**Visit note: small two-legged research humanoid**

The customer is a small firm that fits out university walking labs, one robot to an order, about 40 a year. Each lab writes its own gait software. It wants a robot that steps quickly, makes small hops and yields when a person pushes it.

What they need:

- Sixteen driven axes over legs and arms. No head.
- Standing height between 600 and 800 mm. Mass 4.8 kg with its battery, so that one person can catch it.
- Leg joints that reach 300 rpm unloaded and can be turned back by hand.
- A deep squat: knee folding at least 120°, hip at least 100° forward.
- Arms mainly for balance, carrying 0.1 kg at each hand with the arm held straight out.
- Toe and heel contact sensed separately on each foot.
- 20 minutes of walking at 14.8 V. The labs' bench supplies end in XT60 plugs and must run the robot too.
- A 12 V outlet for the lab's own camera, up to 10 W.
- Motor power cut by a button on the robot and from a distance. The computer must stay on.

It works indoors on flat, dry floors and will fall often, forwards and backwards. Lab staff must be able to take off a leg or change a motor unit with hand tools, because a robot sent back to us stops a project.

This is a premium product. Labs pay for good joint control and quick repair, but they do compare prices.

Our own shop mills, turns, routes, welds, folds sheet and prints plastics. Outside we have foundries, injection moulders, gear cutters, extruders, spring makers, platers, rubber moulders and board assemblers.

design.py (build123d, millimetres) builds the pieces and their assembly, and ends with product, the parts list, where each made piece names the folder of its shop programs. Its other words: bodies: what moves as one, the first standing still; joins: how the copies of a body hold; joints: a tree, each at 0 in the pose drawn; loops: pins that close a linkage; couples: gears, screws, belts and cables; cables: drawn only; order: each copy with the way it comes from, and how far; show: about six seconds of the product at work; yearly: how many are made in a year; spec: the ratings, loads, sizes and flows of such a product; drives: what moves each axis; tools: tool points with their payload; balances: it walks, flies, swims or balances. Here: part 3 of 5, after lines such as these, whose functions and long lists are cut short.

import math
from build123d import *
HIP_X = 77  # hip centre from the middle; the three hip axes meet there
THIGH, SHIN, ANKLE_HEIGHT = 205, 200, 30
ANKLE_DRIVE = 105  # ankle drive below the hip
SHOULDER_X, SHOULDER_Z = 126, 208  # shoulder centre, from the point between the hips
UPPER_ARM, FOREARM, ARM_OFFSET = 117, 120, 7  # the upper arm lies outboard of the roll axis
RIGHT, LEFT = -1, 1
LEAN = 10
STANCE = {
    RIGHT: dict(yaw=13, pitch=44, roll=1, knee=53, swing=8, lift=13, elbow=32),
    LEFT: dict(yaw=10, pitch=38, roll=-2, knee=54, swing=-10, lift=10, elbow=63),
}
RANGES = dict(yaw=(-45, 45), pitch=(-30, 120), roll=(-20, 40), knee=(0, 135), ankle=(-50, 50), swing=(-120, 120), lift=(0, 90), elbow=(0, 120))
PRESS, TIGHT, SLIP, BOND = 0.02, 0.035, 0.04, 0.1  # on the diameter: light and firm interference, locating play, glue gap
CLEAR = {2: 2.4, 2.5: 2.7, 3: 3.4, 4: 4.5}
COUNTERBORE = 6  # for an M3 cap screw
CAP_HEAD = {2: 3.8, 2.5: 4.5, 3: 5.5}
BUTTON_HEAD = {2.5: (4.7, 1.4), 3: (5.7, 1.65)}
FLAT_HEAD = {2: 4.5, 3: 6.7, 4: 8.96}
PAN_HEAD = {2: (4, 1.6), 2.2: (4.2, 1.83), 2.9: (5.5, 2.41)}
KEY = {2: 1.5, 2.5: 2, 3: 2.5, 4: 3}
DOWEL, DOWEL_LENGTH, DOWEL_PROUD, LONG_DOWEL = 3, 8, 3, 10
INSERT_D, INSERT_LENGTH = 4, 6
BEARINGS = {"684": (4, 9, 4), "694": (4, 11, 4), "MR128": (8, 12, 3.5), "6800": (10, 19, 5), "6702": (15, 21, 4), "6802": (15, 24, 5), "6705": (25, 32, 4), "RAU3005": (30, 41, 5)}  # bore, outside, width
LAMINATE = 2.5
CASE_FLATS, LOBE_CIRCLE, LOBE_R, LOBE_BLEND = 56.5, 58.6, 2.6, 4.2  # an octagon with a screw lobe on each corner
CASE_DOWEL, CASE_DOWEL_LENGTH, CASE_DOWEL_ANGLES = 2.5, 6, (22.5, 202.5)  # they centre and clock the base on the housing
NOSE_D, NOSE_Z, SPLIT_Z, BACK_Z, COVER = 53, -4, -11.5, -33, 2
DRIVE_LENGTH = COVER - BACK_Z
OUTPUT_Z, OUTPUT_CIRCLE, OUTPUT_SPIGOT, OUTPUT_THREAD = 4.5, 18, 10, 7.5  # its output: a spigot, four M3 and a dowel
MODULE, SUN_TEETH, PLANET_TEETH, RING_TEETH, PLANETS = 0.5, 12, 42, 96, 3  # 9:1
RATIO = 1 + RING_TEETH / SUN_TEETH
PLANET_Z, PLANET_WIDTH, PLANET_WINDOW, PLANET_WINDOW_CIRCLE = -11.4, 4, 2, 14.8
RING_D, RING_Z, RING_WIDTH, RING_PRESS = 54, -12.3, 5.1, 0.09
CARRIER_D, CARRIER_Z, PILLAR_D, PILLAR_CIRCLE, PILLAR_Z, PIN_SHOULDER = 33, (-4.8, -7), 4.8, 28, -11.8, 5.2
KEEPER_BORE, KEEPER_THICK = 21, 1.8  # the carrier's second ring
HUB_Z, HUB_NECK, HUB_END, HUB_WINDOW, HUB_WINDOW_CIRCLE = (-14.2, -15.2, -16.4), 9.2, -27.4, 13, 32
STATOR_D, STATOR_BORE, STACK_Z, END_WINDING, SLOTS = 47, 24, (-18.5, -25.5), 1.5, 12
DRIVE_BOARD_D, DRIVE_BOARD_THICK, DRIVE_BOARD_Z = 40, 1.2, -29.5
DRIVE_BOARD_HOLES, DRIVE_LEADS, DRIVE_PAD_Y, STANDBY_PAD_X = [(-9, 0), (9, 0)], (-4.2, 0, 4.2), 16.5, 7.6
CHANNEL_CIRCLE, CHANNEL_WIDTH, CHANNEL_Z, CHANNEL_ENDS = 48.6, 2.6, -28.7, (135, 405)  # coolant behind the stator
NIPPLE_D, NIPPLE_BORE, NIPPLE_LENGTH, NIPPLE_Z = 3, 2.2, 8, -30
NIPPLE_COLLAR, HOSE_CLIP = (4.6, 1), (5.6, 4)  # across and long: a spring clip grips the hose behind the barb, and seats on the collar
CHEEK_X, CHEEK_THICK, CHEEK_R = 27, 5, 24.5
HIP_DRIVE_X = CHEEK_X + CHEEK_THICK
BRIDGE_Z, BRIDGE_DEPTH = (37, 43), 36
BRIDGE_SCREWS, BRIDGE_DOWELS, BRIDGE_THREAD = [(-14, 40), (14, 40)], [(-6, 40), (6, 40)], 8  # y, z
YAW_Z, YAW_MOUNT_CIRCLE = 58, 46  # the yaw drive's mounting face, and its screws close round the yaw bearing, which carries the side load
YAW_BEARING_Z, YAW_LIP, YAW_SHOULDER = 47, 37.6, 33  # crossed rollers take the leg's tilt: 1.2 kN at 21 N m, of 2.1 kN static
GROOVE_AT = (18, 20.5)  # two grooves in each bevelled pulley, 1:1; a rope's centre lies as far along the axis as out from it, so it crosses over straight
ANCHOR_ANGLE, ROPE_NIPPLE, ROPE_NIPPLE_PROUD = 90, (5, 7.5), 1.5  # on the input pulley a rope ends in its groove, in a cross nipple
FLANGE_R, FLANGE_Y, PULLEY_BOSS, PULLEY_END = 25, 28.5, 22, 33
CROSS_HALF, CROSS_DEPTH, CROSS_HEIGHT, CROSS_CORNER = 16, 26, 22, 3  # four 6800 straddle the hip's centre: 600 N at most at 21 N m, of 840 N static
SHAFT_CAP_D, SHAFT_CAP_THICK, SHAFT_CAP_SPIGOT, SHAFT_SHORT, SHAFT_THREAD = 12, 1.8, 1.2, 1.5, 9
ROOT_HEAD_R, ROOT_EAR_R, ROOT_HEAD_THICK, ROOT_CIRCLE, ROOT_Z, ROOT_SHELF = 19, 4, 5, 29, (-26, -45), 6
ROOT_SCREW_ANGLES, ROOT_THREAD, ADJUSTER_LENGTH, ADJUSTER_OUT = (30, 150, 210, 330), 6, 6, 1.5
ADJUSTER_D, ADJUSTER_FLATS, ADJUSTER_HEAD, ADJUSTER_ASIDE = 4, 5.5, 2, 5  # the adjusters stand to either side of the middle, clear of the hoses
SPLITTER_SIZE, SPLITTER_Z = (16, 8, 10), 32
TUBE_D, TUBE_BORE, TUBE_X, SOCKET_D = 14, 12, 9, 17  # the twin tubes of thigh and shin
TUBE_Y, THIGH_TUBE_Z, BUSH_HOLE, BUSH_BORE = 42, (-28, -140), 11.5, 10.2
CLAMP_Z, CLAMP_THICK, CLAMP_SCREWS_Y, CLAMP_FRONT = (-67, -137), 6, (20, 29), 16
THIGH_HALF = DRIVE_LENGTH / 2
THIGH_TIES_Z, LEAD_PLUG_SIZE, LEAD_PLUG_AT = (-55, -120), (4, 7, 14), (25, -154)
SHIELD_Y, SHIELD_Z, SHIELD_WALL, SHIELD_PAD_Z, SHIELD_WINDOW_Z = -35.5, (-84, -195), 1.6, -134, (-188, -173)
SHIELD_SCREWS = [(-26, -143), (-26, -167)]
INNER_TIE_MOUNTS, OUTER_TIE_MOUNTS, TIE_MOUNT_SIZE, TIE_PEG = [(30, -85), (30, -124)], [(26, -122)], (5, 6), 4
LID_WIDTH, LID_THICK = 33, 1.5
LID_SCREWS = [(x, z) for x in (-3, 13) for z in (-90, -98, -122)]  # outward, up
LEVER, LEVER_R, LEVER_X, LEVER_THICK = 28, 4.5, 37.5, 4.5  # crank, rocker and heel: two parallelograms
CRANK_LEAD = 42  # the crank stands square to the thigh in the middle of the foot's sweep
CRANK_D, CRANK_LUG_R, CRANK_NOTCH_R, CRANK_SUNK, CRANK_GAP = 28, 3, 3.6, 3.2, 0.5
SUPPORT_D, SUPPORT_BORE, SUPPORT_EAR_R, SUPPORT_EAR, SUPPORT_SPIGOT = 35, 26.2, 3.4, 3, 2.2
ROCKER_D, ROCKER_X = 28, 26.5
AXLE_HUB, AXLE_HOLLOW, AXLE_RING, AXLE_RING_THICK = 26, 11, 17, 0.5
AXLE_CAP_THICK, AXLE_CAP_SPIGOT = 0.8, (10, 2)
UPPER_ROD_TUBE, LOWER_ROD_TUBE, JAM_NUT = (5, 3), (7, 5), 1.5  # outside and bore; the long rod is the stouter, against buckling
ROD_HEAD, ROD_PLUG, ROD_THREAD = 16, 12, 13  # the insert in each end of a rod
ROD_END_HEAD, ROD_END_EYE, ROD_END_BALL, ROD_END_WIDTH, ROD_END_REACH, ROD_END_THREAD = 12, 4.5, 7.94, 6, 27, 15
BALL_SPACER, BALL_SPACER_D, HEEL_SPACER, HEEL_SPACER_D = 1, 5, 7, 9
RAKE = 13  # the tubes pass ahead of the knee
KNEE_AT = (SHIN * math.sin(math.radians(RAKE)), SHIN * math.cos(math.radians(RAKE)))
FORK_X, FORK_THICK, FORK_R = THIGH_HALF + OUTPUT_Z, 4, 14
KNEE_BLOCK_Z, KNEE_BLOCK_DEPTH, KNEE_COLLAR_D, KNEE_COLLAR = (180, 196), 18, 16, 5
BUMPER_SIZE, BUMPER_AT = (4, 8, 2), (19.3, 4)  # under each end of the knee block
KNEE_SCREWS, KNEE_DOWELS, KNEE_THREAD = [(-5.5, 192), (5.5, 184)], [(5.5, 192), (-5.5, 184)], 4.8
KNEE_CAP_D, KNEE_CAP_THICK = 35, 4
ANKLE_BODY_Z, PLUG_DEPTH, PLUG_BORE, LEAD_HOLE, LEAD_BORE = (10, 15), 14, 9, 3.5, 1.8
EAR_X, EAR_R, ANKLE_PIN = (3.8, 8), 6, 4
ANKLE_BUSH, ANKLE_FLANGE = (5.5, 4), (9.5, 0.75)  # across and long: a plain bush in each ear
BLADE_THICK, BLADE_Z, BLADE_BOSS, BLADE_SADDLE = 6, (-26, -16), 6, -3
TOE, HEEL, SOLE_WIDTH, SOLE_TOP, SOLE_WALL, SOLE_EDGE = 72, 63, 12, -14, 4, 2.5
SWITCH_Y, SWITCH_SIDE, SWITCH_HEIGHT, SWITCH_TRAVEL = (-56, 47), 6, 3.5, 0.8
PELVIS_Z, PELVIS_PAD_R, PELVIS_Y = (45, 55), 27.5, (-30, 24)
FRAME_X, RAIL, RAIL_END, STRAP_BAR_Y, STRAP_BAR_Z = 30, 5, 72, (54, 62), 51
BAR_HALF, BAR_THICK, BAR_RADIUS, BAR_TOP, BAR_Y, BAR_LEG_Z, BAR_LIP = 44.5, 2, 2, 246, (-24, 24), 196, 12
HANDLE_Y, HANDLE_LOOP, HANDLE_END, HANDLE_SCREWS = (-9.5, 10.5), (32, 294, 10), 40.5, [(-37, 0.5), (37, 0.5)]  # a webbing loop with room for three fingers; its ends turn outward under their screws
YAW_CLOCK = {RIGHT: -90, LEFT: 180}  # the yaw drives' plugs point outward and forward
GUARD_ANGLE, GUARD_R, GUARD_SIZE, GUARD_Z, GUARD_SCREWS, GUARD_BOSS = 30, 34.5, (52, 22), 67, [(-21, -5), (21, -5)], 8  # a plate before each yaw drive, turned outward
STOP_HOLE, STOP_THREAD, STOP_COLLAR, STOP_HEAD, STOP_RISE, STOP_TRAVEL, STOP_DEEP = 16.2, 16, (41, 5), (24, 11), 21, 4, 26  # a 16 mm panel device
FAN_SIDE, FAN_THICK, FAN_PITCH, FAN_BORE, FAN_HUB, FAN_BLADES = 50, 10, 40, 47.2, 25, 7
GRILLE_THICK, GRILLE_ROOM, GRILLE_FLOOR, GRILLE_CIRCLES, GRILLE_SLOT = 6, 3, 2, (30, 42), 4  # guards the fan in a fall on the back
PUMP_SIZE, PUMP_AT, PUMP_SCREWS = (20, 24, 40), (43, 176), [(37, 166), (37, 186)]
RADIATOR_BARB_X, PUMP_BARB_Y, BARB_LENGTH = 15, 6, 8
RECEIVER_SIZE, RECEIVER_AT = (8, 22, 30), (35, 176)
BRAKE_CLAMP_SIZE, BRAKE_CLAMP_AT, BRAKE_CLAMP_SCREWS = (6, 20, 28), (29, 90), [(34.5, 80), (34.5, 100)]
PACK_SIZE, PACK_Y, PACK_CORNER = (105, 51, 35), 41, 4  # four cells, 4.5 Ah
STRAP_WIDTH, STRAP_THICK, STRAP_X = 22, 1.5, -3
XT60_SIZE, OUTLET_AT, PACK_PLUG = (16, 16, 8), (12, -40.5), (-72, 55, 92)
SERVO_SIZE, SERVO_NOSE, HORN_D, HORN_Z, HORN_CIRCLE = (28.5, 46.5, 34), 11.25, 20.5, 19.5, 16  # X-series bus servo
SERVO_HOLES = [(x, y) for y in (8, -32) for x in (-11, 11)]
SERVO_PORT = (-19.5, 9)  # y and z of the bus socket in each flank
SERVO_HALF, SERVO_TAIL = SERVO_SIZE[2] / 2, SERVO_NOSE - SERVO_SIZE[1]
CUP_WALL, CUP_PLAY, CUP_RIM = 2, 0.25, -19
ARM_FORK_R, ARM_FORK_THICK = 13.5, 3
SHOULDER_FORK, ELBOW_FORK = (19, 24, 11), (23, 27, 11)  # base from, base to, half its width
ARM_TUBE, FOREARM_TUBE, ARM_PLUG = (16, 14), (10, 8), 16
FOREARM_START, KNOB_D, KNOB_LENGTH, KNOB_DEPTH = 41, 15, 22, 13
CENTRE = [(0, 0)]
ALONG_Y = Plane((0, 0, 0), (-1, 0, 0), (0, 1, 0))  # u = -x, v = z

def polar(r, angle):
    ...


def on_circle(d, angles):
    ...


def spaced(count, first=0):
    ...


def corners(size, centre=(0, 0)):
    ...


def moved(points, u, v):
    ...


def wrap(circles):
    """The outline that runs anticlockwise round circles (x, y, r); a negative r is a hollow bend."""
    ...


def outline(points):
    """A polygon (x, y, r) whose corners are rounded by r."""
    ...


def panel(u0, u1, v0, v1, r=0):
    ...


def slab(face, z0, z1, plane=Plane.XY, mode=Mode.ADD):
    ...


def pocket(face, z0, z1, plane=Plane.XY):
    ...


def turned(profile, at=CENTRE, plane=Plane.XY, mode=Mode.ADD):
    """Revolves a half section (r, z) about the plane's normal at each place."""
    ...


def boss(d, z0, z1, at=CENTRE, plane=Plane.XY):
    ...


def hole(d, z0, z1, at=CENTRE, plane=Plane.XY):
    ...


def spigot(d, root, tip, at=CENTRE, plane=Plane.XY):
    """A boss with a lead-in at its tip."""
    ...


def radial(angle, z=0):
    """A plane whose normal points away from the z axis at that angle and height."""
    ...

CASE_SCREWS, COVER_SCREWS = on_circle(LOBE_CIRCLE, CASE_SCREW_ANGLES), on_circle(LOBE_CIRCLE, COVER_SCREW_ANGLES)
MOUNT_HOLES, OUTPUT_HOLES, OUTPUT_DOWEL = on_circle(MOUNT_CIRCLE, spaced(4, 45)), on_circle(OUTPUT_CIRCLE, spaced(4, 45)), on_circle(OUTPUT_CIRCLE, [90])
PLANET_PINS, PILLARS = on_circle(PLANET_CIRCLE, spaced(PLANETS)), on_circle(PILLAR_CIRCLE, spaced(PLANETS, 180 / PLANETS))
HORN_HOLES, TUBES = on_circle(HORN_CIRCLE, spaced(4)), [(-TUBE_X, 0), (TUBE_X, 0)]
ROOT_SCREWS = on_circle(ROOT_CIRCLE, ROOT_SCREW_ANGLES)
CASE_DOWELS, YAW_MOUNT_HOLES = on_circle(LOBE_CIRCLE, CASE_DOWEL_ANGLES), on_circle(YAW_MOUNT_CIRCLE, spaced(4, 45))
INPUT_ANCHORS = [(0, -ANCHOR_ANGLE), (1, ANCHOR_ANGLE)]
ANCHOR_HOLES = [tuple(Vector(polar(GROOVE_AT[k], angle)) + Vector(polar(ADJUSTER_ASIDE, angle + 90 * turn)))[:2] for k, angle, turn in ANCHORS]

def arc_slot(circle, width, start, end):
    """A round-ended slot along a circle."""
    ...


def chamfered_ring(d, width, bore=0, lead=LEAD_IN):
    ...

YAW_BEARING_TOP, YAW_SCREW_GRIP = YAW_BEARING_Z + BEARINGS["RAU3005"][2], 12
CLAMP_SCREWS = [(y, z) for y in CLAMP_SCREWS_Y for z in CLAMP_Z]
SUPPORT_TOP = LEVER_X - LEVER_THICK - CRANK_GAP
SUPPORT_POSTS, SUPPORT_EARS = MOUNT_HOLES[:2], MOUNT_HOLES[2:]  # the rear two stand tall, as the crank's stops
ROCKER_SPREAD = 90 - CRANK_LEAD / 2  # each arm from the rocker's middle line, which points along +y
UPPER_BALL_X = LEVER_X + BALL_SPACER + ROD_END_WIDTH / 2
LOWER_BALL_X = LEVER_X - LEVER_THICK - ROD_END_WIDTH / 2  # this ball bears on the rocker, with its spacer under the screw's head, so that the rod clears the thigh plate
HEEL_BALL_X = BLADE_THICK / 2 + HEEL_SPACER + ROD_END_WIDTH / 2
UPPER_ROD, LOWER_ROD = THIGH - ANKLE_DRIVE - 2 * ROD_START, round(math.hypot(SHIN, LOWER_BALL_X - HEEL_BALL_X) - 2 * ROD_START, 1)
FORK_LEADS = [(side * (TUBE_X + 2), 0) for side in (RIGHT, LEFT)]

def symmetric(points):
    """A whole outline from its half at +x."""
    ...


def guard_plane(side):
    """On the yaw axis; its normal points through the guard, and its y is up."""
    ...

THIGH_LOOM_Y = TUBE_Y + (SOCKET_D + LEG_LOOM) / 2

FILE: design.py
def make_fan_rotor():
    with BuildPart() as rotor:
        boss(FAN_HUB, 2.4, FAN_THICK - 0.5)
        for angle in spaced(FAN_BLADES):
            slab(outline([(-2.6, -5, 0), (-2.6, -3.6, 0), (2.6, 5, 0), (2.6, 3.6, 0)]), FAN_HUB / 2 - 1.5, FAN_BORE / 2 - 1.5, radial(angle, 6))
    return rotor.part


def make_fan_guard():
    """z from the fan's outer face; its spokes run to the fan's screws."""
    half, screws_at = FAN_SIDE / 2, corners((FAN_PITCH, FAN_PITCH))
    with BuildPart() as guard:
        slab(panel(-half, half, -half, half, 4.2), 0, GRILLE_THICK)
        hole(FAN_BORE, 0, GRILLE_ROOM)
        for middle in spaced(4):
            for circle in GRILLE_CIRCLES:
                pocket(arc_slot(circle, GRILLE_SLOT, middle - 32, middle + 32), GRILLE_ROOM, GRILLE_THICK)
        hole(CLEAR[3], 0, GRILLE_THICK, screws_at)
        hole(COUNTERBORE + 0.2, GRILLE_FLOOR, GRILLE_THICK, screws_at)
    return guard.part


def make_pump():
    """The pump under its tank; x from the side plate."""
    w, d, h = PUMP_SIZE
    with BuildPart() as pump:
        slab(panel(-w, 0, -d / 2, d / 2, 2), -h / 2, h / 2)
        boss(10, h / 2, h / 2 + 3, [(-w / 2, 4)])
        for across, length in ((NIPPLE_D, BARB_LENGTH), NIPPLE_COLLAR):
            boss(across, -h / 2 - length, -h / 2, [(-w / 2, -PUMP_BARB_Y), (-w / 2, PUMP_BARB_Y)])
        hole(3, 0, -7, moved(PUMP_SCREWS, -PUMP_AT[0], -PUMP_AT[1]), Plane.YZ)
    return pump.part


def block(size, r):
    with BuildPart() as body:
        Box(*size, align=(Align.CENTER, Align.CENTER, Align.MIN))
        fillet(body.edges(), r)
    return body.part


def make_battery():
    return block(PACK_SIZE, PACK_CORNER)


def make_stop_receiver():
    return block(RECEIVER_SIZE, 1)


def make_brake_clamp():
    """x from the side plate."""
    w, d, h = BRAKE_CLAMP_SIZE
    with BuildPart() as clamp:
        slab(panel(-d / 2, d / 2, -h / 2, h / 2, 1.5), -w, 0, Plane.YZ)
        hole(3, 0, -w, moved(BRAKE_CLAMP_SCREWS, -BRAKE_CLAMP_AT[0], -BRAKE_CLAMP_AT[1]), Plane.YZ)
    return clamp.part


def xt60_outline(inset):
    """Two cut corners key it."""
    u, low, high, cut = XT60_SIZE[0] / 2 - inset, inset, XT60_SIZE[2] - inset, 2.5 - inset / 2
    return outline([(-u, low, 0.5), (u - cut, low, 0.5), (u, low + cut, 0.5), (u, high - cut, 0.5), (u - cut, high, 0.5), (-u, high, 0.5)])


def make_xt60_socket():
    with BuildPart() as socket:
        slab(xt60_outline(0), 0, XT60_SIZE[1], ALONG_Y)
        pocket(xt60_outline(0.8), 0, 7, ALONG_Y)
    return socket.part


def make_outlet():
    """The half with shrouded contacts, like the pack's own, so that no pack can be plugged into it."""
    with BuildPart() as outlet:
        slab(xt60_outline(0), 6.5, XT60_SIZE[1], ALONG_Y)
        slab(xt60_outline(0.81), 0, 6.5, ALONG_Y)
        hole(3.5, 0, 6.5, [(u, XT60_SIZE[2] / 2) for u in (-3.6, 3.6)], ALONG_Y)
    return outlet.part


def make_pack_plug():
    with BuildPart() as plug:
        slab(xt60_outline(0), -XT60_SIZE[1], 0, ALONG_Y)
        slab(xt60_outline(0.81), 0, 6.5, ALONG_Y)
    return plug.part


def make_battery_strap():
    """Round the pack and the pelvis's cross bar."""
    front, back, top = PACK_Y, PACK_Y + PACK_SIZE[1], PELVIS_Z[1] + PACK_SIZE[2]
    r = PACK_CORNER
    inside = [(STRAP_BAR_Y[1], STRAP_BAR_Z, 0.01), (back - r, PELVIS_Z[1] + r, r), (back - r, top - r, r), (front + r, top - r, r), (front + r, PELVIS_Z[1] + r, r), (STRAP_BAR_Y[0], STRAP_BAR_Z, 0.01)]
    with BuildPart() as strap:
        slab(wrap([(y, z, k + STRAP_THICK) for y, z, k in inside]), -STRAP_WIDTH / 2, STRAP_WIDTH / 2, Plane.YZ)
        pocket(wrap(inside), -STRAP_WIDTH / 2, STRAP_WIDTH / 2, Plane.YZ)
    return strap.part


def make_handle():
    """Stands on the top bar."""
    (half, top, r), t = HANDLE_LOOP, STRAP_THICK
    with BuildPart() as handle:
        slab(outline(symmetric([(half + t, top + t, r + t), (half + t, BAR_TOP + t, 0), (HANDLE_END, BAR_TOP + t, 0), (HANDLE_END, BAR_TOP, 0), (half, BAR_TOP, 0), (half, top, r)])), *HANDLE_Y, ALONG_Y)
        hole(CLEAR[3], BAR_TOP, BAR_TOP + t, HANDLE_SCREWS)
    return handle.part


def make_stop_body():
    collar_d, collar_height = STOP_COLLAR
    with BuildPart() as body:
        turned([(0, 0), (collar_d / 2, 0), (collar_d / 2, collar_height - 1.5), (collar_d / 2 - 1.5, collar_height), (0, collar_height)])
        boss(STOP_THREAD, -9.5, 0)
        slab(panel(-5.5, 5.5, -5.5, 5.5, 1), -STOP_DEEP, -9.5)
        hole(12.3, collar_height - STOP_TRAVEL - 1, collar_height)
    return body.part


def make_stop_head():
    d, height = STOP_HEAD
    with BuildPart() as head:
        boss(d, STOP_RISE - height, STOP_RISE)
        fillet(head.edges().filter_by(GeomType.CIRCLE).sort_by(Axis.Z)[-1], 5)
        boss(12, STOP_COLLAR[1] - 1, STOP_RISE - height)
    return head.part


def make_stop_nut():
    with BuildPart() as nut:
        boss(20, -4, 0)
        hole(2, -4, 0, on_circle(20, spaced(12)))
        hole(STOP_THREAD, -4, 0)
    return nut.part


# ================================================================ arm
def make_servo_case():
    w = SERVO_SIZE[0] / 2
    with BuildPart() as case:
        slab(panel(-w, w, SERVO_TAIL, SERVO_NOSE, 2.5), -SERVO_HALF, SERVO_HALF)
        hole(8.1, -SERVO_HALF, SERVO_HALF)
        for side in (RIGHT, LEFT):
            hole(2.5, side * SERVO_HALF, side * (SERVO_HALF - 5), SERVO_HOLES)
            pocket(panel(-5, 5, -24, -16, 0.5), side * SERVO_HALF, side * (SERVO_HALF - (5 if side < 0 else 0.4)))  # bus socket behind, label in front
            pocket(panel(SERVO_PORT[0] - 4, SERVO_PORT[0] + 4, SERVO_PORT[1] - 5, SERVO_PORT[1] + 5), side * w, side * (w - 2), Plane.YZ)
    return case.part


def make_servo_horn():
    """The horn, the shaft through the case, and the idler."""
    with BuildPart() as horn:
        boss(8, -HORN_Z, HORN_Z)
        for side in (RIGHT, LEFT):
            boss(HORN_D, side * (SERVO_HALF + 0.1), side * HORN_Z)
        hole(2, SERVO_HALF, HORN_Z, HORN_HOLES)
        hole(3, -HORN_Z, 7 - HORN_Z)
    return horn.part


def servo_cup(end):
    """The cup that holds a servo's tail; its floor ends at y = end."""
    u, v = SERVO_SIZE[0] / 2 + CUP_PLAY, SERVO_HALF
    with BuildPart() as cup:
        slab(panel(-u - CUP_WALL, u + CUP_WALL, -v - CUP_WALL, v + CUP_WALL, 3), end, CUP_RIM - 6, ALONG_Y)
        chamfer(cup.faces().sort_by(Axis.Y)[0].edges(), 2)
        pocket(panel(-u, u, -v, v), SERVO_TAIL - CUP_PLAY, 0, ALONG_Y)
        hole(CLEAR[2.5] + 0.1, -HORN_Z, HORN_Z, SERVO_HOLES[2:])
    return cup.part


HORN_X = BAR_HALF + SERVO_HALF + HORN_Z


def make_shoulder_bracket():
    face = HORN_X - SHOULDER_X
    with BuildPart() as bracket:
        add(servo_cup(face + 2))
        boss(HORN_D, face, face + 2, plane=ALONG_Y)
        pocket(panel(-11.5, 11.5, -14, 14, 3), face + 4, SERVO_TAIL, ALONG_Y)
        hole(CLEAR[2], face, face + 4, HORN_HOLES, ALONG_Y)
        for side in (RIGHT, LEFT):
            hole(7.2, 0, side * HORN_Z, [(face + 8.5, 0)], Plane.YZ)
    return bracket.part


def make_forearm_bracket():
    with BuildPart() as bracket:
        add(servo_cup(-FOREARM_START))
        pocket(panel(-11.5, 11.5, -14, 14, 3), 3 - FOREARM_START, SERVO_TAIL, ALONG_Y)
        spigot(FOREARM_TUBE[1] - 2 * BOND, -FOREARM_START, -FOREARM_START - ARM_PLUG, plane=ALONG_Y)
    return bracket.part


def arm_fork(start, end, half, offset=0):
    """Spans a servo's horn and idler, and plugs into the upper arm's tube."""
    outside = HORN_Z + ARM_FORK_THICK
    with BuildPart() as fork:
        slab(wrap([(0, 0, ARM_FORK_R), (offset + 2 - half, 2 - end, 2), (offset + half - 2, 2 - end, 2)]), -outside, outside)
        chamfer([e for side in (0, -1) for e in fork.faces().sort_by(Axis.Z)[side].edges()], 1)
        slab(panel(-end, 2 * ARM_FORK_R, -outside, outside, 6), -2 * ARM_FORK_R, 2 * ARM_FORK_R, Plane.YZ, Mode.INTERSECT)
        pocket(panel(-start, ARM_FORK_R + 2, -HORN_Z, HORN_Z, 1), -2 * ARM_FORK_R, 2 * ARM_FORK_R, Plane.YZ)
        spigot(ARM_TUBE[1] - 2 * BOND, -end, -end - ARM_PLUG, [(-offset, 0)], ALONG_Y)
        hole(ARM_TUBE[1] - 4, -start, -end - ARM_PLUG, [(-offset, 0)], ALONG_Y)
        hole(CLEAR[2], HORN_Z, outside, HORN_HOLES)
        hole(CLEAR[3], -outside, -HORN_Z)
    return fork.part


def make_right_shoulder_fork():
    return arm_fork(*SHOULDER_FORK, ARM_OFFSET)


def make_left_shoulder_fork():
    return mirror(make_right_shoulder_fork(), Plane.YZ)


def make_elbow_fork():
    return arm_fork(*ELBOW_FORK)


def make_hand_knob():
    with BuildPart() as knob:
        boss(KNOB_D, 0, KNOB_LENGTH)
        fillet(knob.edges().filter_by(GeomType.CIRCLE).sort_by(Axis.Z)[-1], 5)
        chamfer(knob.edges().filter_by(GeomType.CIRCLE).sort_by(Axis.Z)[0], 1.2)
        hole(FOREARM_TUBE[0] - 0.2, 0, KNOB_DEPTH)
    return knob.part


# ================================================================ standard parts
def make_screw(standard, d, length):
    """The origin is in the middle of the bearing face (of the top, if countersunk); the shank points to -z."""
    r, tip = d / 2, d / 8
    if standard == "TAPPING":
        shank = [(0, -length), (0.1 * d, -length), (r, 0.8 * d - length)]
    else:
        shank = [(0, -length), (r - tip, -length), (r, tip - length)]
    if standard == "ISO4762":
        big, top = CAP_HEAD[d] / 2, d
        head = [(r, 0), (big, 0), (big, 0.9 * top), (big - 0.1 * top, top)]
    elif standard == "ISO10642":
        big, top = FLAT_HEAD[d] / 2, 0
        head = [(r, r - big), (big, 0)]
    else:
        across, top = BUTTON_HEAD[d] if standard == "ISO7380" else PAN_HEAD[d]
        big = across / 2
        head = [(r, 0), (big, 0), (big, 0.2 * top), (0.8 * big, 0.65 * top), (0.45 * big, top)]
    with BuildPart() as screw:
        turned(shank + head + [(0, top)])
        pocket(outline([(*polar(0.36 * d if standard != "ISO4762" else KEY[d] / math.sqrt(3), a), 0) for a in spaced(6)]), top - 0.4 * d, top)
    return screw.part


def make_bearing_ring(size, outer):
    bore, d, width = BEARINGS[size]
    race = bore + 0.32 * (d - bore)
    with BuildPart() as ring:
        if outer:
            shield = d - 0.26 * (d - bore)
            turned([(shield / 2, 0), (d / 2, 0), (d / 2, width), (shield / 2, width), (shield / 2, width - 0.3), (race / 2 + 0.02, width - 0.3), (race / 2 + 0.02, 0.3), (shield / 2, 0.3)])
        else:
            turned([(bore / 2, 0), (race / 2, 0), (race / 2, width), (bore / 2, width)])
    return ring.part


def make_dowel(d, length):
    with BuildPart() as pin:
        turned(chamfered_ring(d, length))
    return pin.part


def make_nut():
    with BuildPart() as nut:
        slab(outline([(*polar(5.5 / math.sqrt(3), a), 0) for a in spaced(6)]), 0, JAM_NUT)
        hole(3, 0, JAM_NUT)
    return nut.part


def make_clinch_nut():
    with BuildPart() as nut:
        boss(6.3, 0, 1.5)
        boss(4.22, -0.9, 0)
        hole(3, -0.9, 1.5)
    return nut.part


def make_bush(d, bore, length):
    """A flanged cable bush; the flange lies on z = 0."""
    with BuildPart() as bush:
        boss(d + 1.5, 0, 0.8)
        spigot(d - BOND, 0, -length)
        hole(bore, -length, 0.8)
    return bush.part


def make_loom_bush():
    return make_bush(BUSH_HOLE, BUSH_BORE, ROOT_Z[0] - THIGH_TUBE_Z[0])


def make_lead_bush():
    return make_bush(LEAD_HOLE, LEAD_BORE, 3)


def make_insert():
    with BuildPart() as insert:
        boss(INSERT_D, -INSERT_LENGTH, 0)
        hole(3, -INSERT_LENGTH, 0)
    return insert.part


# ================================================================ the frames of the links, in the stance
SIDE_NAME = {RIGHT: "right", LEFT: "left"}
UP, DOWN, FORWARD, BACKWARD = (0, 0, 1), (0, 0, -1), (0, -1, 0), (0, 1, 0)
REARWARD, FLIP = Location(ALONG_Y), Rot(180, 0, 0)


def facing(side):
    """Turns a piece's z to that side and its y up."""
    return Location(Plane((0, 0, 0), (0, side, 0), (side, 0, 0)))


def flat_at(x0, x1):
    """Lays a plate, whose x and y are the link's y and z, between two x."""
    return Pos(min(x0, x1), 0, 0) * facing(LEFT)


def point(frame, p=(0, 0, 0)):
    return [round(v, 4) for v in (frame * Pos(*p)).position]


def way(frame, direction):
    return [round(v, 6) for v in ((frame * Pos(*direction)).position - frame.position).normalized()]


def leg_frames(torso, side, stance):
    yoke = torso * Pos(side * HIP_X, 0, 0) * Rot(0, 0, stance["yaw"])
    cross = yoke * Rot(-stance["pitch"], 0, 0)
    thigh = cross * Rot(0, -side * stance["roll"], 0)
    shin = thigh * Pos(0, 0, -THIGH) * Rot(stance["knee"], 0, 0) * Pos(0, 0, -SHIN)
    ankle = math.degrees(math.atan2(way(shin, BACKWARD)[2], way(shin, UP)[2]))
    return dict(yoke=yoke, cross=cross, thigh=thigh, shin=shin * Rot(RAKE, 0, 0), foot=shin * Rot(-ankle, 0, 0)), ankle


def sole_level(side, stance):
    """The sole's lowest line, below the hips."""
    foot = leg_frames(Rot(LEAN, 0, 0), side, stance)[0]["foot"]
    return min(point(foot, (edge * (SOLE_WIDTH / 2 - SOLE_EDGE), 0, SOLE_EDGE - ANKLE_HEIGHT))[2] for edge in (-1, 1)) - SOLE_EDGE


HIP_Z = -sole_level(RIGHT, STANCE[RIGHT])
for _ in range(20):
    STANCE[LEFT]["knee"] -= 0.5 * (sole_level(LEFT, STANCE[LEFT]) + HIP_Z)
TORSO = Pos(0, 0, HIP_Z) * Rot(LEAN, 0, 0)

# ================================================================ where each copy goes, what holds it, and in which order
PLACES, BODIES = {}, {"torso": []}
JOINS, JOINTS, LOOPS, COUPLES, DRIVES, TOOLS, CABLES, GROUPS = [], [], [], [], [], [], [], []
SCREW_KINDS = {"ISO4762": "Cap screw", "ISO7380": "Button screw", "ISO10642": "Countersunk screw", "ISO7045": "Pan screw", "TAPPING": "Tapping screw"}
SCREWS_USED = {}


def put(piece, body, place, held=None, by=()):
    """Adds a copy to a body, with its joins, and gives its name."""
    PLACES.setdefault(piece, []).append(place)
    name = f"{piece}-{len(PLACES[piece])}"
    BODIES.setdefault(body, []).append(name)
    JOINS.extend([name, other, held] for other in ([by] if isinstance(by, str) else by))
    return name


def step(copies, frame=None, direction=None, travel=30):
    copies = [copies] if isinstance(copies, str) else list(copies)
    return {"put": copies, "from": way(frame, direction), "travel": travel} if frame else {"put": copies}


def step_along(copies, *moves):
    """moves are (frame, direction, travel), on the way out."""
    return {"put": copies, "path": [[round(travel * v, 3) for v in way(frame, direction)] for frame, direction, travel in moves]}


def group(name, steps):
    GROUPS.append({"group": name, "steps": steps})
    return "@" + name


def screws(standard, d, length, body, frame, at, z, head=1, bright=False):
    """Screws along the frame's z, their heads at z on that side; gives their step. Those in metal go in with medium thread locker."""
    size = f"{d}x{length}" if standard == "TAPPING" else f"M{d}x{length}"
    piece = f"{SCREW_KINDS[standard]} {size}" + " bright" * bright
    SCREWS_USED[piece] = ({"bought": f"{standard} {size}", **({"finish": "stainless steel"} if bright else {})}, standard, d, length)
    turn = FLIP if head < 0 else Location()
    return step([put(piece, body, frame * Pos(u, v, z) * turn) for u, v in at], frame, (0, 0, head), length + 4)


def side_screws(standard, d, length, body, frame, at, x, head):
    """The same along the frame's x; at gives y and z."""
    return screws(standard, d, length, body, frame * facing(LEFT), at, x, head)


def bearing(size, place, outer_body, housing, inner_body, shaft, held="press"):
    return [put(f"Bearing {size} outer ring", outer_body, place, held, housing), put(f"Bearing {size} inner ring", inner_body, place, "press", shaft)]


def hinge(name, on, moves, frame, axis, limits=None, stands_at=0, **more):
    joint = {"name": name, "type": "hinge", "on": on, "moves": moves, "at": point(frame), "axis": way(frame, axis), **more}
    if limits:
        joint["range"] = [round(limit - stands_at, 1) for limit in limits]
    JOINTS.append(joint)
    return name


def hose_clip(body, barb, owner):
    """Sprung over the hose on a barb that points along the frame's z; gives its step."""
    return step(put("Hose clip", body, barb, "press", owner), barb, UP, BARB_LENGTH + 1)


def leg_drive(name, case, case_body, output, output_body, axis, joint, plug="Drive tee", cooled=False, yaw=False):
    """One planetary drive. case and output are its two frames; axis is +1 if its joint turns about its own +z."""
    rotor = f"{name} rotor"
    housing = put("Yaw housing" if yaw else "Gear housing", case_body, case)
    carrier = put("Carrier", output_body, output)
    main = bearing("6705", case * Pos(0, 0, -BEARINGS["6705"][2]), case_body, housing, output_body, carrier)  # both rings with retaining compound
    ring = put("Ring gear", case_body, output * Pos(0, 0, RING_Z), "press", housing)  # with retaining compound, which holds when the housing is hot
    hub = put("Rotor hub", rotor, output)
    sun = put("Sun pinion", rotor, output, "press", hub)
    magnets = put("Magnet ring", rotor, output, "glue", hub)
    target = put("Encoder magnet", rotor, output * Pos(0, 0, HUB_END), "glue", hub)  # magnetised across its diameter
    pilot = bearing("684", output * Pos(0, 0, CARRIER_Z[1]), output_body, carrier, rotor, sun)
    base = put("Cooled base" if cooled else "Motor base", case_body, case)
    stator = put("Stator", case_body, case, "glue", base)
    tail = bearing("MR128", case * Pos(0, 0, STACK_Z[0] - BEARINGS["MR128"][2]), case_body, base, rotor, hub)
    planets = []
    for k, (u, v) in enumerate(PLANET_PINS):
        body, place = f"{name} planet {k + 1}", output * Pos(u, v, PLANET_Z)
        planet = put("Planet", body, place * Rot(0, 0, 180 / PLANET_TEETH))
        planets.append(step(group(body, [step(planet), step(bearing("694", place, body, planet, output_body, carrier), case, UP, 6)]), case, DOWN, 10))
        hinge(body, output_body, body, place, (0, 0, axis))
        COUPLES.append({"follows": body, "drive": joint, "ratio": -RING_TEETH / PLANET_TEETH, "between": [planet, ring], "planet": True})
    hinge(rotor, case_body, rotor, case, (0, 0, axis))
    COUPLES.append({"follows": rotor, "drive": joint, "ratio": RATIO, "between": [sun, planet], "planet": True})
    drive_leads(case, case_body)
    keeper = output * Pos(0, 0, PILLAR_Z - KEEPER_THICK)
    steps = [
        step(housing), step(main, case, DOWN, 15), step(ring, case, DOWN, 10),
        step([put("Dowel 2.5x6", case_body, case * Pos(u, v, SPLIT_Z - CASE_DOWEL_LENGTH / 2), "press", housing) for u, v in CASE_DOWELS], case, DOWN, 8),
        step(group(f"{name} carrier", [step(carrier), step(pilot, case, DOWN, 12), step(put("Dowel 3x10" if yaw else "Dowel 3x8", output_body, output * Pos(*OUTPUT_DOWEL[0], OUTPUT_Z + DOWEL_PROUD - DOWEL_LENGTH), "press", carrier), case, UP, 10)]), case, DOWN, 25),
        *planets, step(put("Carrier ring", output_body, keeper), case, DOWN, 8), screws("ISO10642", 2, 5, output_body, keeper, PILLARS, 0, -1),
        step(group(rotor, [step(hub), step(sun, case, UP, 12), step(magnets, case, DOWN, 15), step(target, case, DOWN, 5)]), case, DOWN, 15),
        step(group(f"{name} base", [step(base), step(tail, case, UP, 12), step(stator, case, UP, 20)]), case, DOWN, 20),
        screws("ISO4762", 2.5, 12, case_body, case, CASE_SCREWS, NOSE_Z),
        step(put("Gap pad", case_body, case, "glue", base), case, DOWN, 8),
        step(put("Drive board", case_body, case * Pos(0, 0, DRIVE_BOARD_Z) * Rot(0, 180, 0)), case, DOWN, 8),
        screws("ISO7045", 2, 5, case_body, case, DRIVE_BOARD_HOLES, DRIVE_BOARD_Z - DRIVE_BOARD_THICK, -1),
        step(socket := put("Drive socket", case_body, case, "glue", base), case, DOWN, 8),
        step(put(plug, case_body, case, "press", socket), case, BACKWARD, 8),  # its sprung contacts hold it
    ]
    for angle in CHANNEL_ENDS * cooled:
        port = case * Location(radial(angle, NIPPLE_Z)) * Pos(0, 0, CASE_FLATS / 2)
        steps += [step(nipple := put("Hose nipple", case_body, port, "glue", base), port, UP, 6), hose_clip(case_body, port, nipple)]
    return group(f"{name} drive", steps), [stator, magnets]


LEG_RATED, LEG_COOLED, LEG_PEAK, LEG_SPEED = 3.5, 4.2, 10.5, 2400  # N m at 10, 12 and 30 A, and degrees a second at 14.8 V, at the drive's output
SERVO_RATED, SERVO_PEAK, SERVO_SPEED = 0.5, 1.5, 340


def rod(tube_piece, insert_piece, length, body, ends, pin_frame):
    """A rod with its two ball ends; ends are (centre frame, body). Gives its group."""
    a, b = (frame.position for frame, _ in ends)
    along = (b - a).normalized()
    line = Location(Plane(a, Vector(way(pin_frame, (1, 0, 0))).cross(along), along))
    gap = (b - a).length
    tube = put(tube_piece, body, line * Pos(0, 0, (gap - length) / 2 + ROD_HEAD))
    steps = [step(tube)]
    for (frame, ball_body), eye in zip(ends, (line * FLIP, line * Pos(0, 0, gap))):
        mouth = eye * Pos(0, 0, (length - gap) / 2)
        steps.append(step(put(insert_piece, body, mouth * FLIP, "glue", tube), eye, UP, 15))
        nut = put("Jam nut M3", body, mouth)
        unit = [put("Rod end body", body, eye), put("Rod end ball", ball_body, frame * facing(LEFT))]
        steps.append(step(group(unit[0], [step(unit), step(nut, eye, DOWN, 10)]), eye, UP, 10))
    return group(body, steps)

def lower_leg(side, frames, body):
    """Shin and foot; gives their steps and the foot's blade."""
    shin, foot, out = frames["shin"], frames["foot"], (side, 0, 0)
    blade = put("Foot blade", body["foot"], foot * flat_at(-BLADE_THICK / 2, BLADE_THICK / 2))
    fork = put("Ankle fork", body["shin"], shin)
    pin = put("Ankle pin", body["foot"], foot * flat_at(-EAR_X[1], EAR_X[1]), "press", blade)
    foot_steps = [step(blade), step([put("Lead bush", body["foot"], foot * Pos(0, y, BLADE_Z[1]), "glue", blade) for y in SWITCH_Y], foot, UP, 5)]
    foot_steps += [step([put("Foot switch", body["foot"], foot * Pos(0, y, BLADE_Z[0]), "glue", blade) for y in SWITCH_Y], foot, DOWN, 8),
                   step(put("Sole", body["foot"], foot, "glue", blade), foot, DOWN, 18)]
    knee_block = put("Knee block", body["shin"], shin)
    tubes = [put("Shin tube", body["shin"], shin * Pos(u, v, ANKLE_BODY_Z[1]), "glue", [fork, knee_block]) for u, v in TUBES]
    ears = [step_along([put("Ankle bush", body["shin"], shin * Pos(end * EAR_X[0], 0, 0) * facing(-end), "press", fork)], (shin, (-end, 0, 0), ANKLE_BUSH[1]), (shin, DOWN, 15)) for end in (RIGHT, LEFT)]
    bushes = [put("Lead bush", body["shin"], shin * Pos(u, v, ANKLE_BODY_Z[0]) * FLIP, "glue", fork) for u, v in FORK_LEADS]
    steps = [step(fork), *ears, step(bushes, shin, DOWN, 5), step(tubes, shin, UP, 20), step(knee_block, shin, UP, 25),
             step([put("Loom bush", body["shin"], shin * Pos(u, v, KNEE_BLOCK_Z[1]), "glue", knee_block) for u, v in TUBES], shin, UP, 4),
             step([put("Knee bumper", body["shin"], shin * Pos(end * BUMPER_AT[0], BUMPER_AT[1], KNEE_BLOCK_Z[0] - BUMPER_SIZE[2]), "glue", knee_block) for end in (RIGHT, LEFT)], shin, BACKWARD, 12),
             step(group(body["foot"], foot_steps), foot, DOWN, 25), step(pin, shin, out, 18)]
    for end in (RIGHT, LEFT):
        face = end * (FORK_X + DOWEL_PROUD)
        steps.append(step([put("Dowel 3x8", body["shin"], shin * Pos(0, y, z) * flat_at(face, face - end * DOWEL_LENGTH), "press", knee_block) for y, z in KNEE_DOWELS], shin, (end, 0, 0), 10))
    return steps, blade


def leg(side):
    """One leg from the yaw drive down; gives the steps that hang it on the pelvis."""
    name, stance, out, inward = SIDE_NAME[side], STANCE[side], (side, 0, 0), (-side, 0, 0)
    frames, ankle_angle = leg_frames(TORSO, side, stance)
    yoke, cross, thigh, shin, foot = frames.values()
    body = {link: f"{name} {link}" for link in (*frames, "crank", "rocker", "upper rod", "lower rod")}
    knee, ankle_axis, sweep = thigh * Pos(0, 0, -THIGH), thigh * Pos(0, 0, -ANKLE_DRIVE), ankle_angle - stance["knee"]
    crank, rocker = ankle_axis * Rot(-90 - CRANK_LEAD - sweep, 0, 0), knee * Rot(-CRANK_LEAD / 2 - sweep, 0, 0)
    across, stepped_aside = (-1, 0, 0), {f"{SIDE_NAME[-side]} hip roll": 30}  # a leg swings inward only if the other makes room
    yaw = hinge(f"{name} hip yaw", "torso", body["yoke"], yoke, UP, RANGES["yaw"], stance["yaw"], after=stepped_aside)
    pitch = hinge(f"{name} hip pitch", body["yoke"], body["cross"], cross, across, RANGES["pitch"], stance["pitch"])
    roll = hinge(f"{name} hip roll", body["cross"], body["thigh"], thigh, (0, -side, 0), RANGES["roll"], stance["roll"], after=stepped_aside)
    bend = hinge(f"{name} knee", body["thigh"], body["shin"], knee, (1, 0, 0), RANGES["knee"], stance["knee"], after={f"{name} ankle": round(25 - ankle_angle)})  # it folds fully as in a squat, toe up
    ankle = hinge(f"{name} ankle", body["shin"], body["foot"], foot, across, RANGES["ankle"], ankle_angle)
    hinge(body["crank"], body["thigh"], body["crank"], crank, across)
    hinge(body["rocker"], body["thigh"], body["rocker"], rocker, across)

    # thigh: the two drives between two plates, on a spine of twin tubes
    ankle_case = ankle_axis * Pos(side * THIGH_HALF, 0, 0) * facing(side) * Rot(0, 0, 180)
    knee_case = knee * Pos(-side * THIGH_HALF, 0, 0) * facing(-side) * Rot(0, 0, 45 * side)
    crank_face = crank * Pos(side * THIGH_HALF, 0, 0) * facing(side)
    knee_face = shin * Pos(-side * THIGH_HALF, *KNEE_AT) * facing(-side)
    ankle_drive, ankle_motor = leg_drive(ankle, ankle_case, body["thigh"], crank_face, body["crank"], -side, body["crank"], "Drive plug")
    knee_drive, knee_motor = leg_drive(bend, knee_case, body["thigh"], knee_face, body["shin"], -side, bend, cooled=True)
    plate_x = THIGH_HALF + LAMINATE
    outer, inner = (put(f"{place} thigh plate", body["thigh"], thigh * flat_at(end * THIGH_HALF, end * plate_x)) for place, end in ((f"{name.title()} outer", side), ("Inner", -side)))
    axle = put("Knee axle", body["thigh"], knee_case * Pos(0, 0, -DRIVE_LENGTH) * Rot(0, 180, 0))
    support = ankle_case * Pos(0, 0, LAMINATE) * Rot(0, 0, 90 * side)
    root = put("Thigh root", body["thigh"], thigh)
    clamps = [put("Thigh clamp", body["thigh"], thigh * Pos(0, TUBE_Y, z)) for z in CLAMP_Z]
    tubes = [put("Thigh tube", body["thigh"], thigh * Pos(u, TUBE_Y, THIGH_TUBE_Z[1]), "glue", [root, *clamps]) for u, _ in TUBES]
    bushes = [put("Loom bush", body["thigh"], thigh * Pos(u, TUBE_Y, ROOT_Z[0]), "glue", root) for u, _ in TUBES]
    spine = group(f"{name} spine", [step(root), step(bushes, thigh, UP, 4), step(tubes, thigh, DOWN, 25), step(clamps[0], thigh, DOWN, 105), step(clamps[1], thigh, DOWN, 15)])
    lead_plug = thigh * Pos(side * (LEAD_PLUG_SIZE[0] / 2 - THIGH_HALF), LEAD_PLUG_AT[0], LEAD_PLUG_AT[1] - LEAD_PLUG_SIZE[2] / 2)
    lid_face = thigh * Pos(0, SHIELD_Y, 0) * Location(Plane.XZ)
    lid = lid_face * (Location() if side == LEFT else Pos(0, 0, LID_THICK) * Rot(0, 180, 0))
    shield = group(f"{name} shield", [step(put(f"{name.title()} thigh shield", body["thigh"], thigh)), step(put("Thigh lid", body["thigh"], lid), thigh, FORWARD, 10),
                                      screws("TAPPING", 2.2, 6.5, body["thigh"], lid_face, [(side * x, z) for x, z in LID_SCREWS], LID_THICK, bright=True)])
    steps = [
        step(outer), step(ankle_drive, thigh, inward, 15), step(put("Crank support", body["thigh"], support), thigh, out, 10),
        screws("ISO4762", 3, 10, body["thigh"], support, SUPPORT_EARS, SUPPORT_EAR), screws("ISO7380", 3, 25, body["thigh"], support, SUPPORT_POSTS, LEVER_X - plate_x),
        step(axle, thigh, inward, 25), step(put("Coolant gasket", body["thigh"], knee_case * Pos(0, 0, BACK_Z)), thigh, inward, 8), step(knee_drive, thigh, inward, 10),
        screws("ISO7380", 2.5, 10, body["thigh"], knee_case, COVER_SCREWS + CASE_SCREWS, -DRIVE_LENGTH - LAMINATE, -1),
        step(spine, thigh, BACKWARD, 50), step(shield, thigh, inward, 45), step(put("Drive cover", body["thigh"], ankle_case * Pos(0, 0, -DRIVE_LENGTH)), thigh, inward, 8),
        step(group(f"{name} inner plate", [step(inner), step(put("Lead plug", body["thigh"], lead_plug, "glue", inner), thigh, out, 8)]), thigh, inward, 15),
        screws("ISO7380", 3, 6, body["thigh"], knee_case, MOUNT_HOLES, LAMINATE), screws("ISO7380", 2.5, 10, body["thigh"], ankle_case, COVER_SCREWS, -DRIVE_LENGTH - LAMINATE, -1),
    ]
    for end in (RIGHT, LEFT):
        steps += [side_screws(*(("ISO10642", 3, 10) if end == side else ("ISO7380", 3, 8)), body["thigh"], thigh, CLAMP_SCREWS, end * plate_x, end), side_screws("TAPPING", 2.9, 9.5, body["thigh"], thigh, SHIELD_SCREWS, end * plate_x, end)]
    tied, mounts = (inner, INNER_TIE_MOUNTS) if side == RIGHT else (outer, OUTER_TIE_MOUNTS)
    steps.append(step([put("Tie mount", body["thigh"], thigh * Pos(plate_x, y, z) * facing(LEFT), "glue", tied) for y, z in mounts], thigh, (1, 0, 0), 6))
    inner_tube = tubes[side == RIGHT]
    steps.append({"put": [put("Thigh tie", body["thigh"], thigh * Pos(-side * TUBE_X, THIGH_LOOM_Y, z), "tie", inner_tube) for z in THIGH_TIES_Z], "in_place": "tied"})

    # knee: the shin's fork, turned from the inner side and idling on the outer
    axle_ring = lambda x: step(put("Axle ring", body["thigh"], knee * flat_at(side * x, side * (x + AXLE_RING_THICK))), thigh, out, 20)
    cheek_x, width = FORK_X + FORK_THICK, BEARINGS["6802"][2]
    shin_steps, blade = lower_leg(side, frames, body)
    idle = put("Idle knee cheek", body["shin"], shin * flat_at(side * FORK_X, side * cheek_x))
    shin_steps += [step(group(f"{name} idler", [step(idle), step(bearing("6702", knee * flat_at(side * FORK_X, side * cheek_x), body["shin"], idle, body["thigh"], (), "glue"), shin, out, 8)]), shin, out, 8),
                   side_screws("ISO7380", 3, 8, body["shin"], shin, KNEE_SCREWS, side * cheek_x, side)]
    steps += [
        step(group(body["shin"], shin_steps), thigh, out, 60),
        step(put("Driven knee cheek", body["shin"], shin * flat_at(-side * FORK_X, -side * cheek_x)), thigh, inward, 10),
        side_screws("ISO7380", 3, 8, body["shin"], shin, KNEE_SCREWS, -side * cheek_x, -side),
        step(put("Knee cap", body["shin"], knee_face * Pos(0, 0, OUTPUT_Z + FORK_THICK)), thigh, inward, 8),
        screws("ISO4762", 3, 12, body["shin"], knee_face, OUTPUT_HOLES, OUTPUT_Z + FORK_THICK + KNEE_CAP_THICK - 2.5), axle_ring(cheek_x),
    ]

    # ankle linkage: crank, upper rod, rocker, lower rod, heel
    crank_pin, heel_pin = crank * Pos(0, 0, -LEVER), foot * Pos(0, LEVER, 0)
    front_pin, rear_pin = (rocker * Pos(0, *polar(LEVER, 90 + turn * ROCKER_SPREAD)) for turn in (1, -1))
    ball = lambda pin, x: pin * Pos(side * x, 0, 0)
    upper_ends = [(ball(crank_pin, UPPER_BALL_X), body["crank"]), (ball(front_pin, UPPER_BALL_X), body["rocker"])]
    lower_ends = [(ball(rear_pin, LOWER_BALL_X), body["rocker"]), (ball(heel_pin, HEEL_BALL_X), body["foot"])]
    hinge(body["upper rod"], body["crank"], body["upper rod"], upper_ends[0][0], across)  # its ends are balls too, but it stays in one plane
    JOINTS.append({"name": body["lower rod"], "type": "ball", "on": body["rocker"], "moves": body["lower rod"], "at": point(lower_ends[0][0]), "axis": way(thigh, across)})
    LOOPS.append({"between": [body["upper rod"], body["rocker"]], "at": point(upper_ends[1][0]), "axis": way(thigh, across)})
    LOOPS.append({"between": [body["lower rod"], body["foot"]], "at": point(lower_ends[1][0]), "axis": way(thigh, across), "type": "ball"})
    spacer = lambda pin, link, x0, x1, piece="Ball spacer": put(piece, body[link], pin * flat_at(side * x0, side * x1))
    pin_screw = lambda pin, link, x, head, length=12: side_screws("ISO7380", 3, length, body[link], pin, CENTRE, side * x, side * head)
    lever = put("Knee rocker", body["rocker"], rocker * Pos(side * ROCKER_X, 0, 0) * facing(side))
    rocker_bearing = lambda x, direction: step(bearing("6802", knee * flat_at(side * x, side * (x + width)), body["rocker"], lever, body["thigh"], ()), thigh, direction, 12)
    rocker_steps = [step(lever), rocker_bearing(ROCKER_X, inward), axle_ring(ROCKER_X + width), axle_ring(ROCKER_X + width + AXLE_RING_THICK), rocker_bearing(LEVER_X - width, out)]
    half = ROD_END_WIDTH / 2
    head_x = LOWER_BALL_X - half - BALL_SPACER
    rocker_steps += [step(rod("Lower rod tube", "Lower rod insert", LOWER_ROD, body["lower rod"], lower_ends, thigh), thigh, inward, 12),
                     step(spacer(rear_pin, "rocker", head_x, head_x + BALL_SPACER), thigh, inward, 8), pin_screw(rear_pin, "rocker", head_x, -1)]
    cap_face = knee * Pos(side * LEVER_X, 0, 0) * facing(side)
    crank_arm = put("Ankle crank", body["crank"], crank_face * Pos(0, 0, OUTPUT_Z))
    outboard = bearing("6705", ankle_axis * flat_at(side * SUPPORT_TOP, side * (SUPPORT_TOP - BEARINGS["6705"][2])), body["thigh"], (), body["crank"], crank_arm)
    steps += [
        step(spacer(heel_pin, "foot", BLADE_THICK / 2, HEEL_BALL_X - half, "Heel spacer"), thigh, out, 15), step(group(body["rocker"], rocker_steps), thigh, out, 20),
        step(put("Axle cap", body["thigh"], cap_face), thigh, out, 8), screws("ISO10642", 4, 10, body["thigh"], cap_face, CENTRE, AXLE_CAP_THICK),
        pin_screw(heel_pin, "foot", HEEL_BALL_X + half, 1, 18),
        step(group(body["crank"], [step(crank_arm), step(outboard, thigh, inward, 12)]), thigh, out, 20), screws("ISO4762", 3, 18, body["crank"], crank_face, OUTPUT_HOLES, LEVER_X - THIGH_HALF - CRANK_SUNK),
        step([spacer(pin, link, LEVER_X, LEVER_X + BALL_SPACER) for pin, link in ((crank_pin, "crank"), (front_pin, "rocker"))], thigh, out, 8),
        step(rod("Upper rod tube", "Rod insert", UPPER_ROD, body["upper rod"], upper_ends, thigh), thigh, out, 12), pin_screw(crank_pin, "crank", UPPER_BALL_X + half, 1), pin_screw(front_pin, "rocker", UPPER_BALL_X + half, 1),
    ]

    # differential: the cross, and the output pulley on the thigh's root
    rear = thigh * REARWARD
    centre = put("Cross", body["cross"], cross)
    root_back, width, front = FLANGE_Y + ROOT_HEAD_THICK, BEARINGS["6800"][2], -CROSS_DEPTH / 2
    roll_bearing = lambda z, direction: step(bearing("6800", rear * Pos(0, 0, z), body["cross"], centre, body["thigh"], ()), rear, direction, 8)
    cross_steps, halves = [step(centre), roll_bearing(front, DOWN), step(put("Roll spacer", body["thigh"], rear * Pos(0, 0, front + width)), rear, UP, 24), roll_bearing(-front - width, UP)], {}

    # yoke: two drives face each other across the hip
    bridge = put("Yoke bridge", body["yoke"], yoke)
    for end, place in ((-side, "inner"), (side, "outer")):
        pulley_body, ratio = f"{name} {place} pulley", -side * end
        case = yoke * Pos(end * HIP_DRIVE_X, 0, 0) * facing(-end)
        turn = cross * Rot(-ratio * stance["roll"], 0, 0) * facing(end) * Rot(0, 0, 90 - 90 * end)
        face = turn * Pos(0, 0, HIP_DRIVE_X) * Rot(0, 180, 0)
        hinge(pulley_body, body["cross"], pulley_body, cross, across)
        pulley = put("Input pulley", pulley_body, turn)
        COUPLES.append({"follows": pulley_body, "drive": roll, "ratio": ratio, "cable": True})
        carrier = f"{name} {place} hip output"  # carrier and pulley are screwed together and turn as one, by pitch plus or minus roll; two bodies that the dowel ties
        hinge(carrier, body["yoke"], carrier, cross, across)
        LOOPS.append({"between": [pulley_body, carrier], "at": point(face, (*OUTPUT_DOWEL[0], OUTPUT_Z + DOWEL_PROUD / 2)), "axis": way(cross, across)})
        drive, motor = leg_drive(f"{name} {place} hip", case, body["yoke"], face, carrier, end, carrier, "Drive tee" if place == "outer" else "Drive plug")
        nipples = [put("Rope nipple", pulley_body, turn * Rot(0, 0, angle) * Pos(GROOVE_AT[k], 0, GROOVE_AT[k] - ROPE_NIPPLE_PROUD), "glue", pulley) for k, angle in INPUT_ANCHORS]
        cross_steps.append(step(bearing("6800", cross * flat_at(end * CROSS_HALF, end * (CROSS_HALF - width)), body["cross"], centre, pulley_body, ()), cross, (end, 0, 0), 8))
        half_group = group(f"{name} {place} hip", [
            step(drive), step(put("Yoke cheek", body["yoke"], case), case, UP, 12), screws("ISO10642", 3, 10, body["yoke"], case, MOUNT_HOLES, CHEEK_THICK),
            step(pulley, case, UP, 8), screws("ISO4762", 3, 12, carrier, face, OUTPUT_HOLES, OUTPUT_Z + 6.5), step(nipples, case, UP, 10)])
        halves[place] = [step(half_group, yoke, (end, 0, 0), 25), side_screws("ISO7380", 3, 12, body["yoke"], yoke, BRIDGE_SCREWS, end * HIP_DRIVE_X, end),
                         step(put("Hip cover", body["yoke"], case), case, DOWN, 20), screws("ISO4762", 2.5, 8, body["yoke"], case, COVER_SCREWS, -DRIVE_LENGTH, -1)]
        # Both motors work on both axes, and pitch and roll share their joint torque; each is listed with one motor
        DRIVES.append({"joint": pitch if place == "outer" else roll, "with": roll if place == "outer" else pitch, "by": motor, "rated": 2 * LEG_RATED, "peak": 2 * LEG_PEAK, "speed": LEG_SPEED})
        hip_ropes(turn, pulley_body, rear, body["thigh"], end)
    cap_face = rear * Pos(0, 0, PULLEY_END)
    steps += [
        step(put("Output pulley", body["thigh"], rear), rear, DOWN, 10), screws("ISO4762", 3, 10, body["thigh"], rear, ROOT_SCREWS, root_back),
        step([put("Cable adjuster", body["thigh"], rear * Pos(u, v, root_back + ADJUSTER_OUT)) for u, v in ANCHOR_HOLES], rear, UP, 8),
        step([put("Rope stop", body["thigh"], rear * Pos(u, v, root_back + ADJUSTER_OUT + ADJUSTER_HEAD)) for u, v in ANCHOR_HOLES], rear, UP, 8),
        step(group(body["cross"], cross_steps), rear, DOWN, 10), step(put("Roll shaft", body["thigh"], rear), rear, DOWN, 48),
        step(put("Shaft cap", body["thigh"], cap_face), rear, UP, 8), screws("ISO10642", 4, 10, body["thigh"], cap_face, CENTRE, SHAFT_CAP_THICK),
    ]
    dowels = [step([put("Dowel 3x8", body["yoke"], yoke * Pos(0, y, z) * flat_at(end * (CHEEK_X + DOWEL_PROUD), end * (CHEEK_X + DOWEL_PROUD - DOWEL_LENGTH)), "press", bridge) for y, z in BRIDGE_DOWELS], yoke, (end, 0, 0), 10) for end in (RIGHT, LEFT)]
    splitter = put("Splitter", body["yoke"], yoke * Pos(0, -(BRIDGE_DEPTH + SPLITTER_SIZE[1]) / 2, SPLITTER_Z), "glue", bridge)
    yaw_axis = TORSO * Pos(side * HIP_X, 0, 0)
    guard = yaw_axis * Location(guard_plane(side)) * Pos(0, 0, GUARD_R)
    yaw_case, yaw_face = (frame * Pos(0, 0, YAW_Z) * Rot(0, 180, 0) for frame in (yaw_axis * Rot(0, 0, -YAW_CLOCK[side]), yoke))
    yaw_drive, yaw_motor = leg_drive(yaw, yaw_case, "torso", yaw_face, body["yoke"], -1, yaw, yaw=True)
    DRIVES.append({"joint": yaw, "by": yaw_motor, "rated": LEG_RATED, "peak": LEG_PEAK, "speed": LEG_SPEED})
    DRIVES.append({"joint": bend, "by": knee_motor, "rated": LEG_COOLED, "peak": LEG_PEAK, "speed": LEG_SPEED})
    DRIVES.append({"joint": ankle, "with": bend, "by": ankle_motor, "rated": LEG_RATED, "peak": LEG_PEAK, "speed": LEG_SPEED})
    leg_cables(side, frames, body, yaw_case, ankle_case, knee_case)
    return [
        step(bearing("RAU3005", yoke * Pos(0, 0, YAW_BEARING_Z), "torso", "Pelvis-1", body["yoke"], ()), TORSO, UP, 12),
        step(put("Yaw ring", "torso", yaw_axis), TORSO, UP, 10), step(put("Yaw disc", body["yoke"], yoke * Pos(0, 0, YAW_BEARING_TOP)), TORSO, UP, 10),
        step(yaw_drive, TORSO, UP, 15), screws("ISO10642", 3, 18, "torso", yaw_case, YAW_MOUNT_HOLES, YAW_Z - PELVIS_Z[0]),
        step_along([put(f"{name.title()} yaw cover", "torso", yaw_axis)], (TORSO, UP, 2), (guard, UP, 70)), screws("ISO7380", 2.5, 8, "torso", yaw_case, COVER_SCREWS, -DRIVE_LENGTH, -1),
        step(put("Yaw guard", "torso", guard), guard, UP, 8), screws("TAPPING", 2.9, 9.5, "torso", guard, GUARD_SCREWS, LID_THICK, bright=True),
    ], [
        step(group(body["yoke"], [step(bridge), step(splitter, yoke, FORWARD, 10), *dowels, *halves["inner"]]), TORSO, DOWN, 90), screws("ISO4762", 3, 18, body["yoke"], yaw_face, OUTPUT_HOLES, OUTPUT_Z + YAW_SCREW_GRIP),
    ], [step(group(f"{name} leg", steps), yoke, out, 80), *halves["outer"]]


def servo(case, case_body, horn, horn_body, joint):
    unit = [put("Servo case", case_body, case), put("Servo horn", horn_body, horn)]
    DRIVES.append({"joint": joint, "by": unit, "rated": SERVO_RATED, "peak": SERVO_PEAK, "speed": SERVO_SPEED})
    return unit
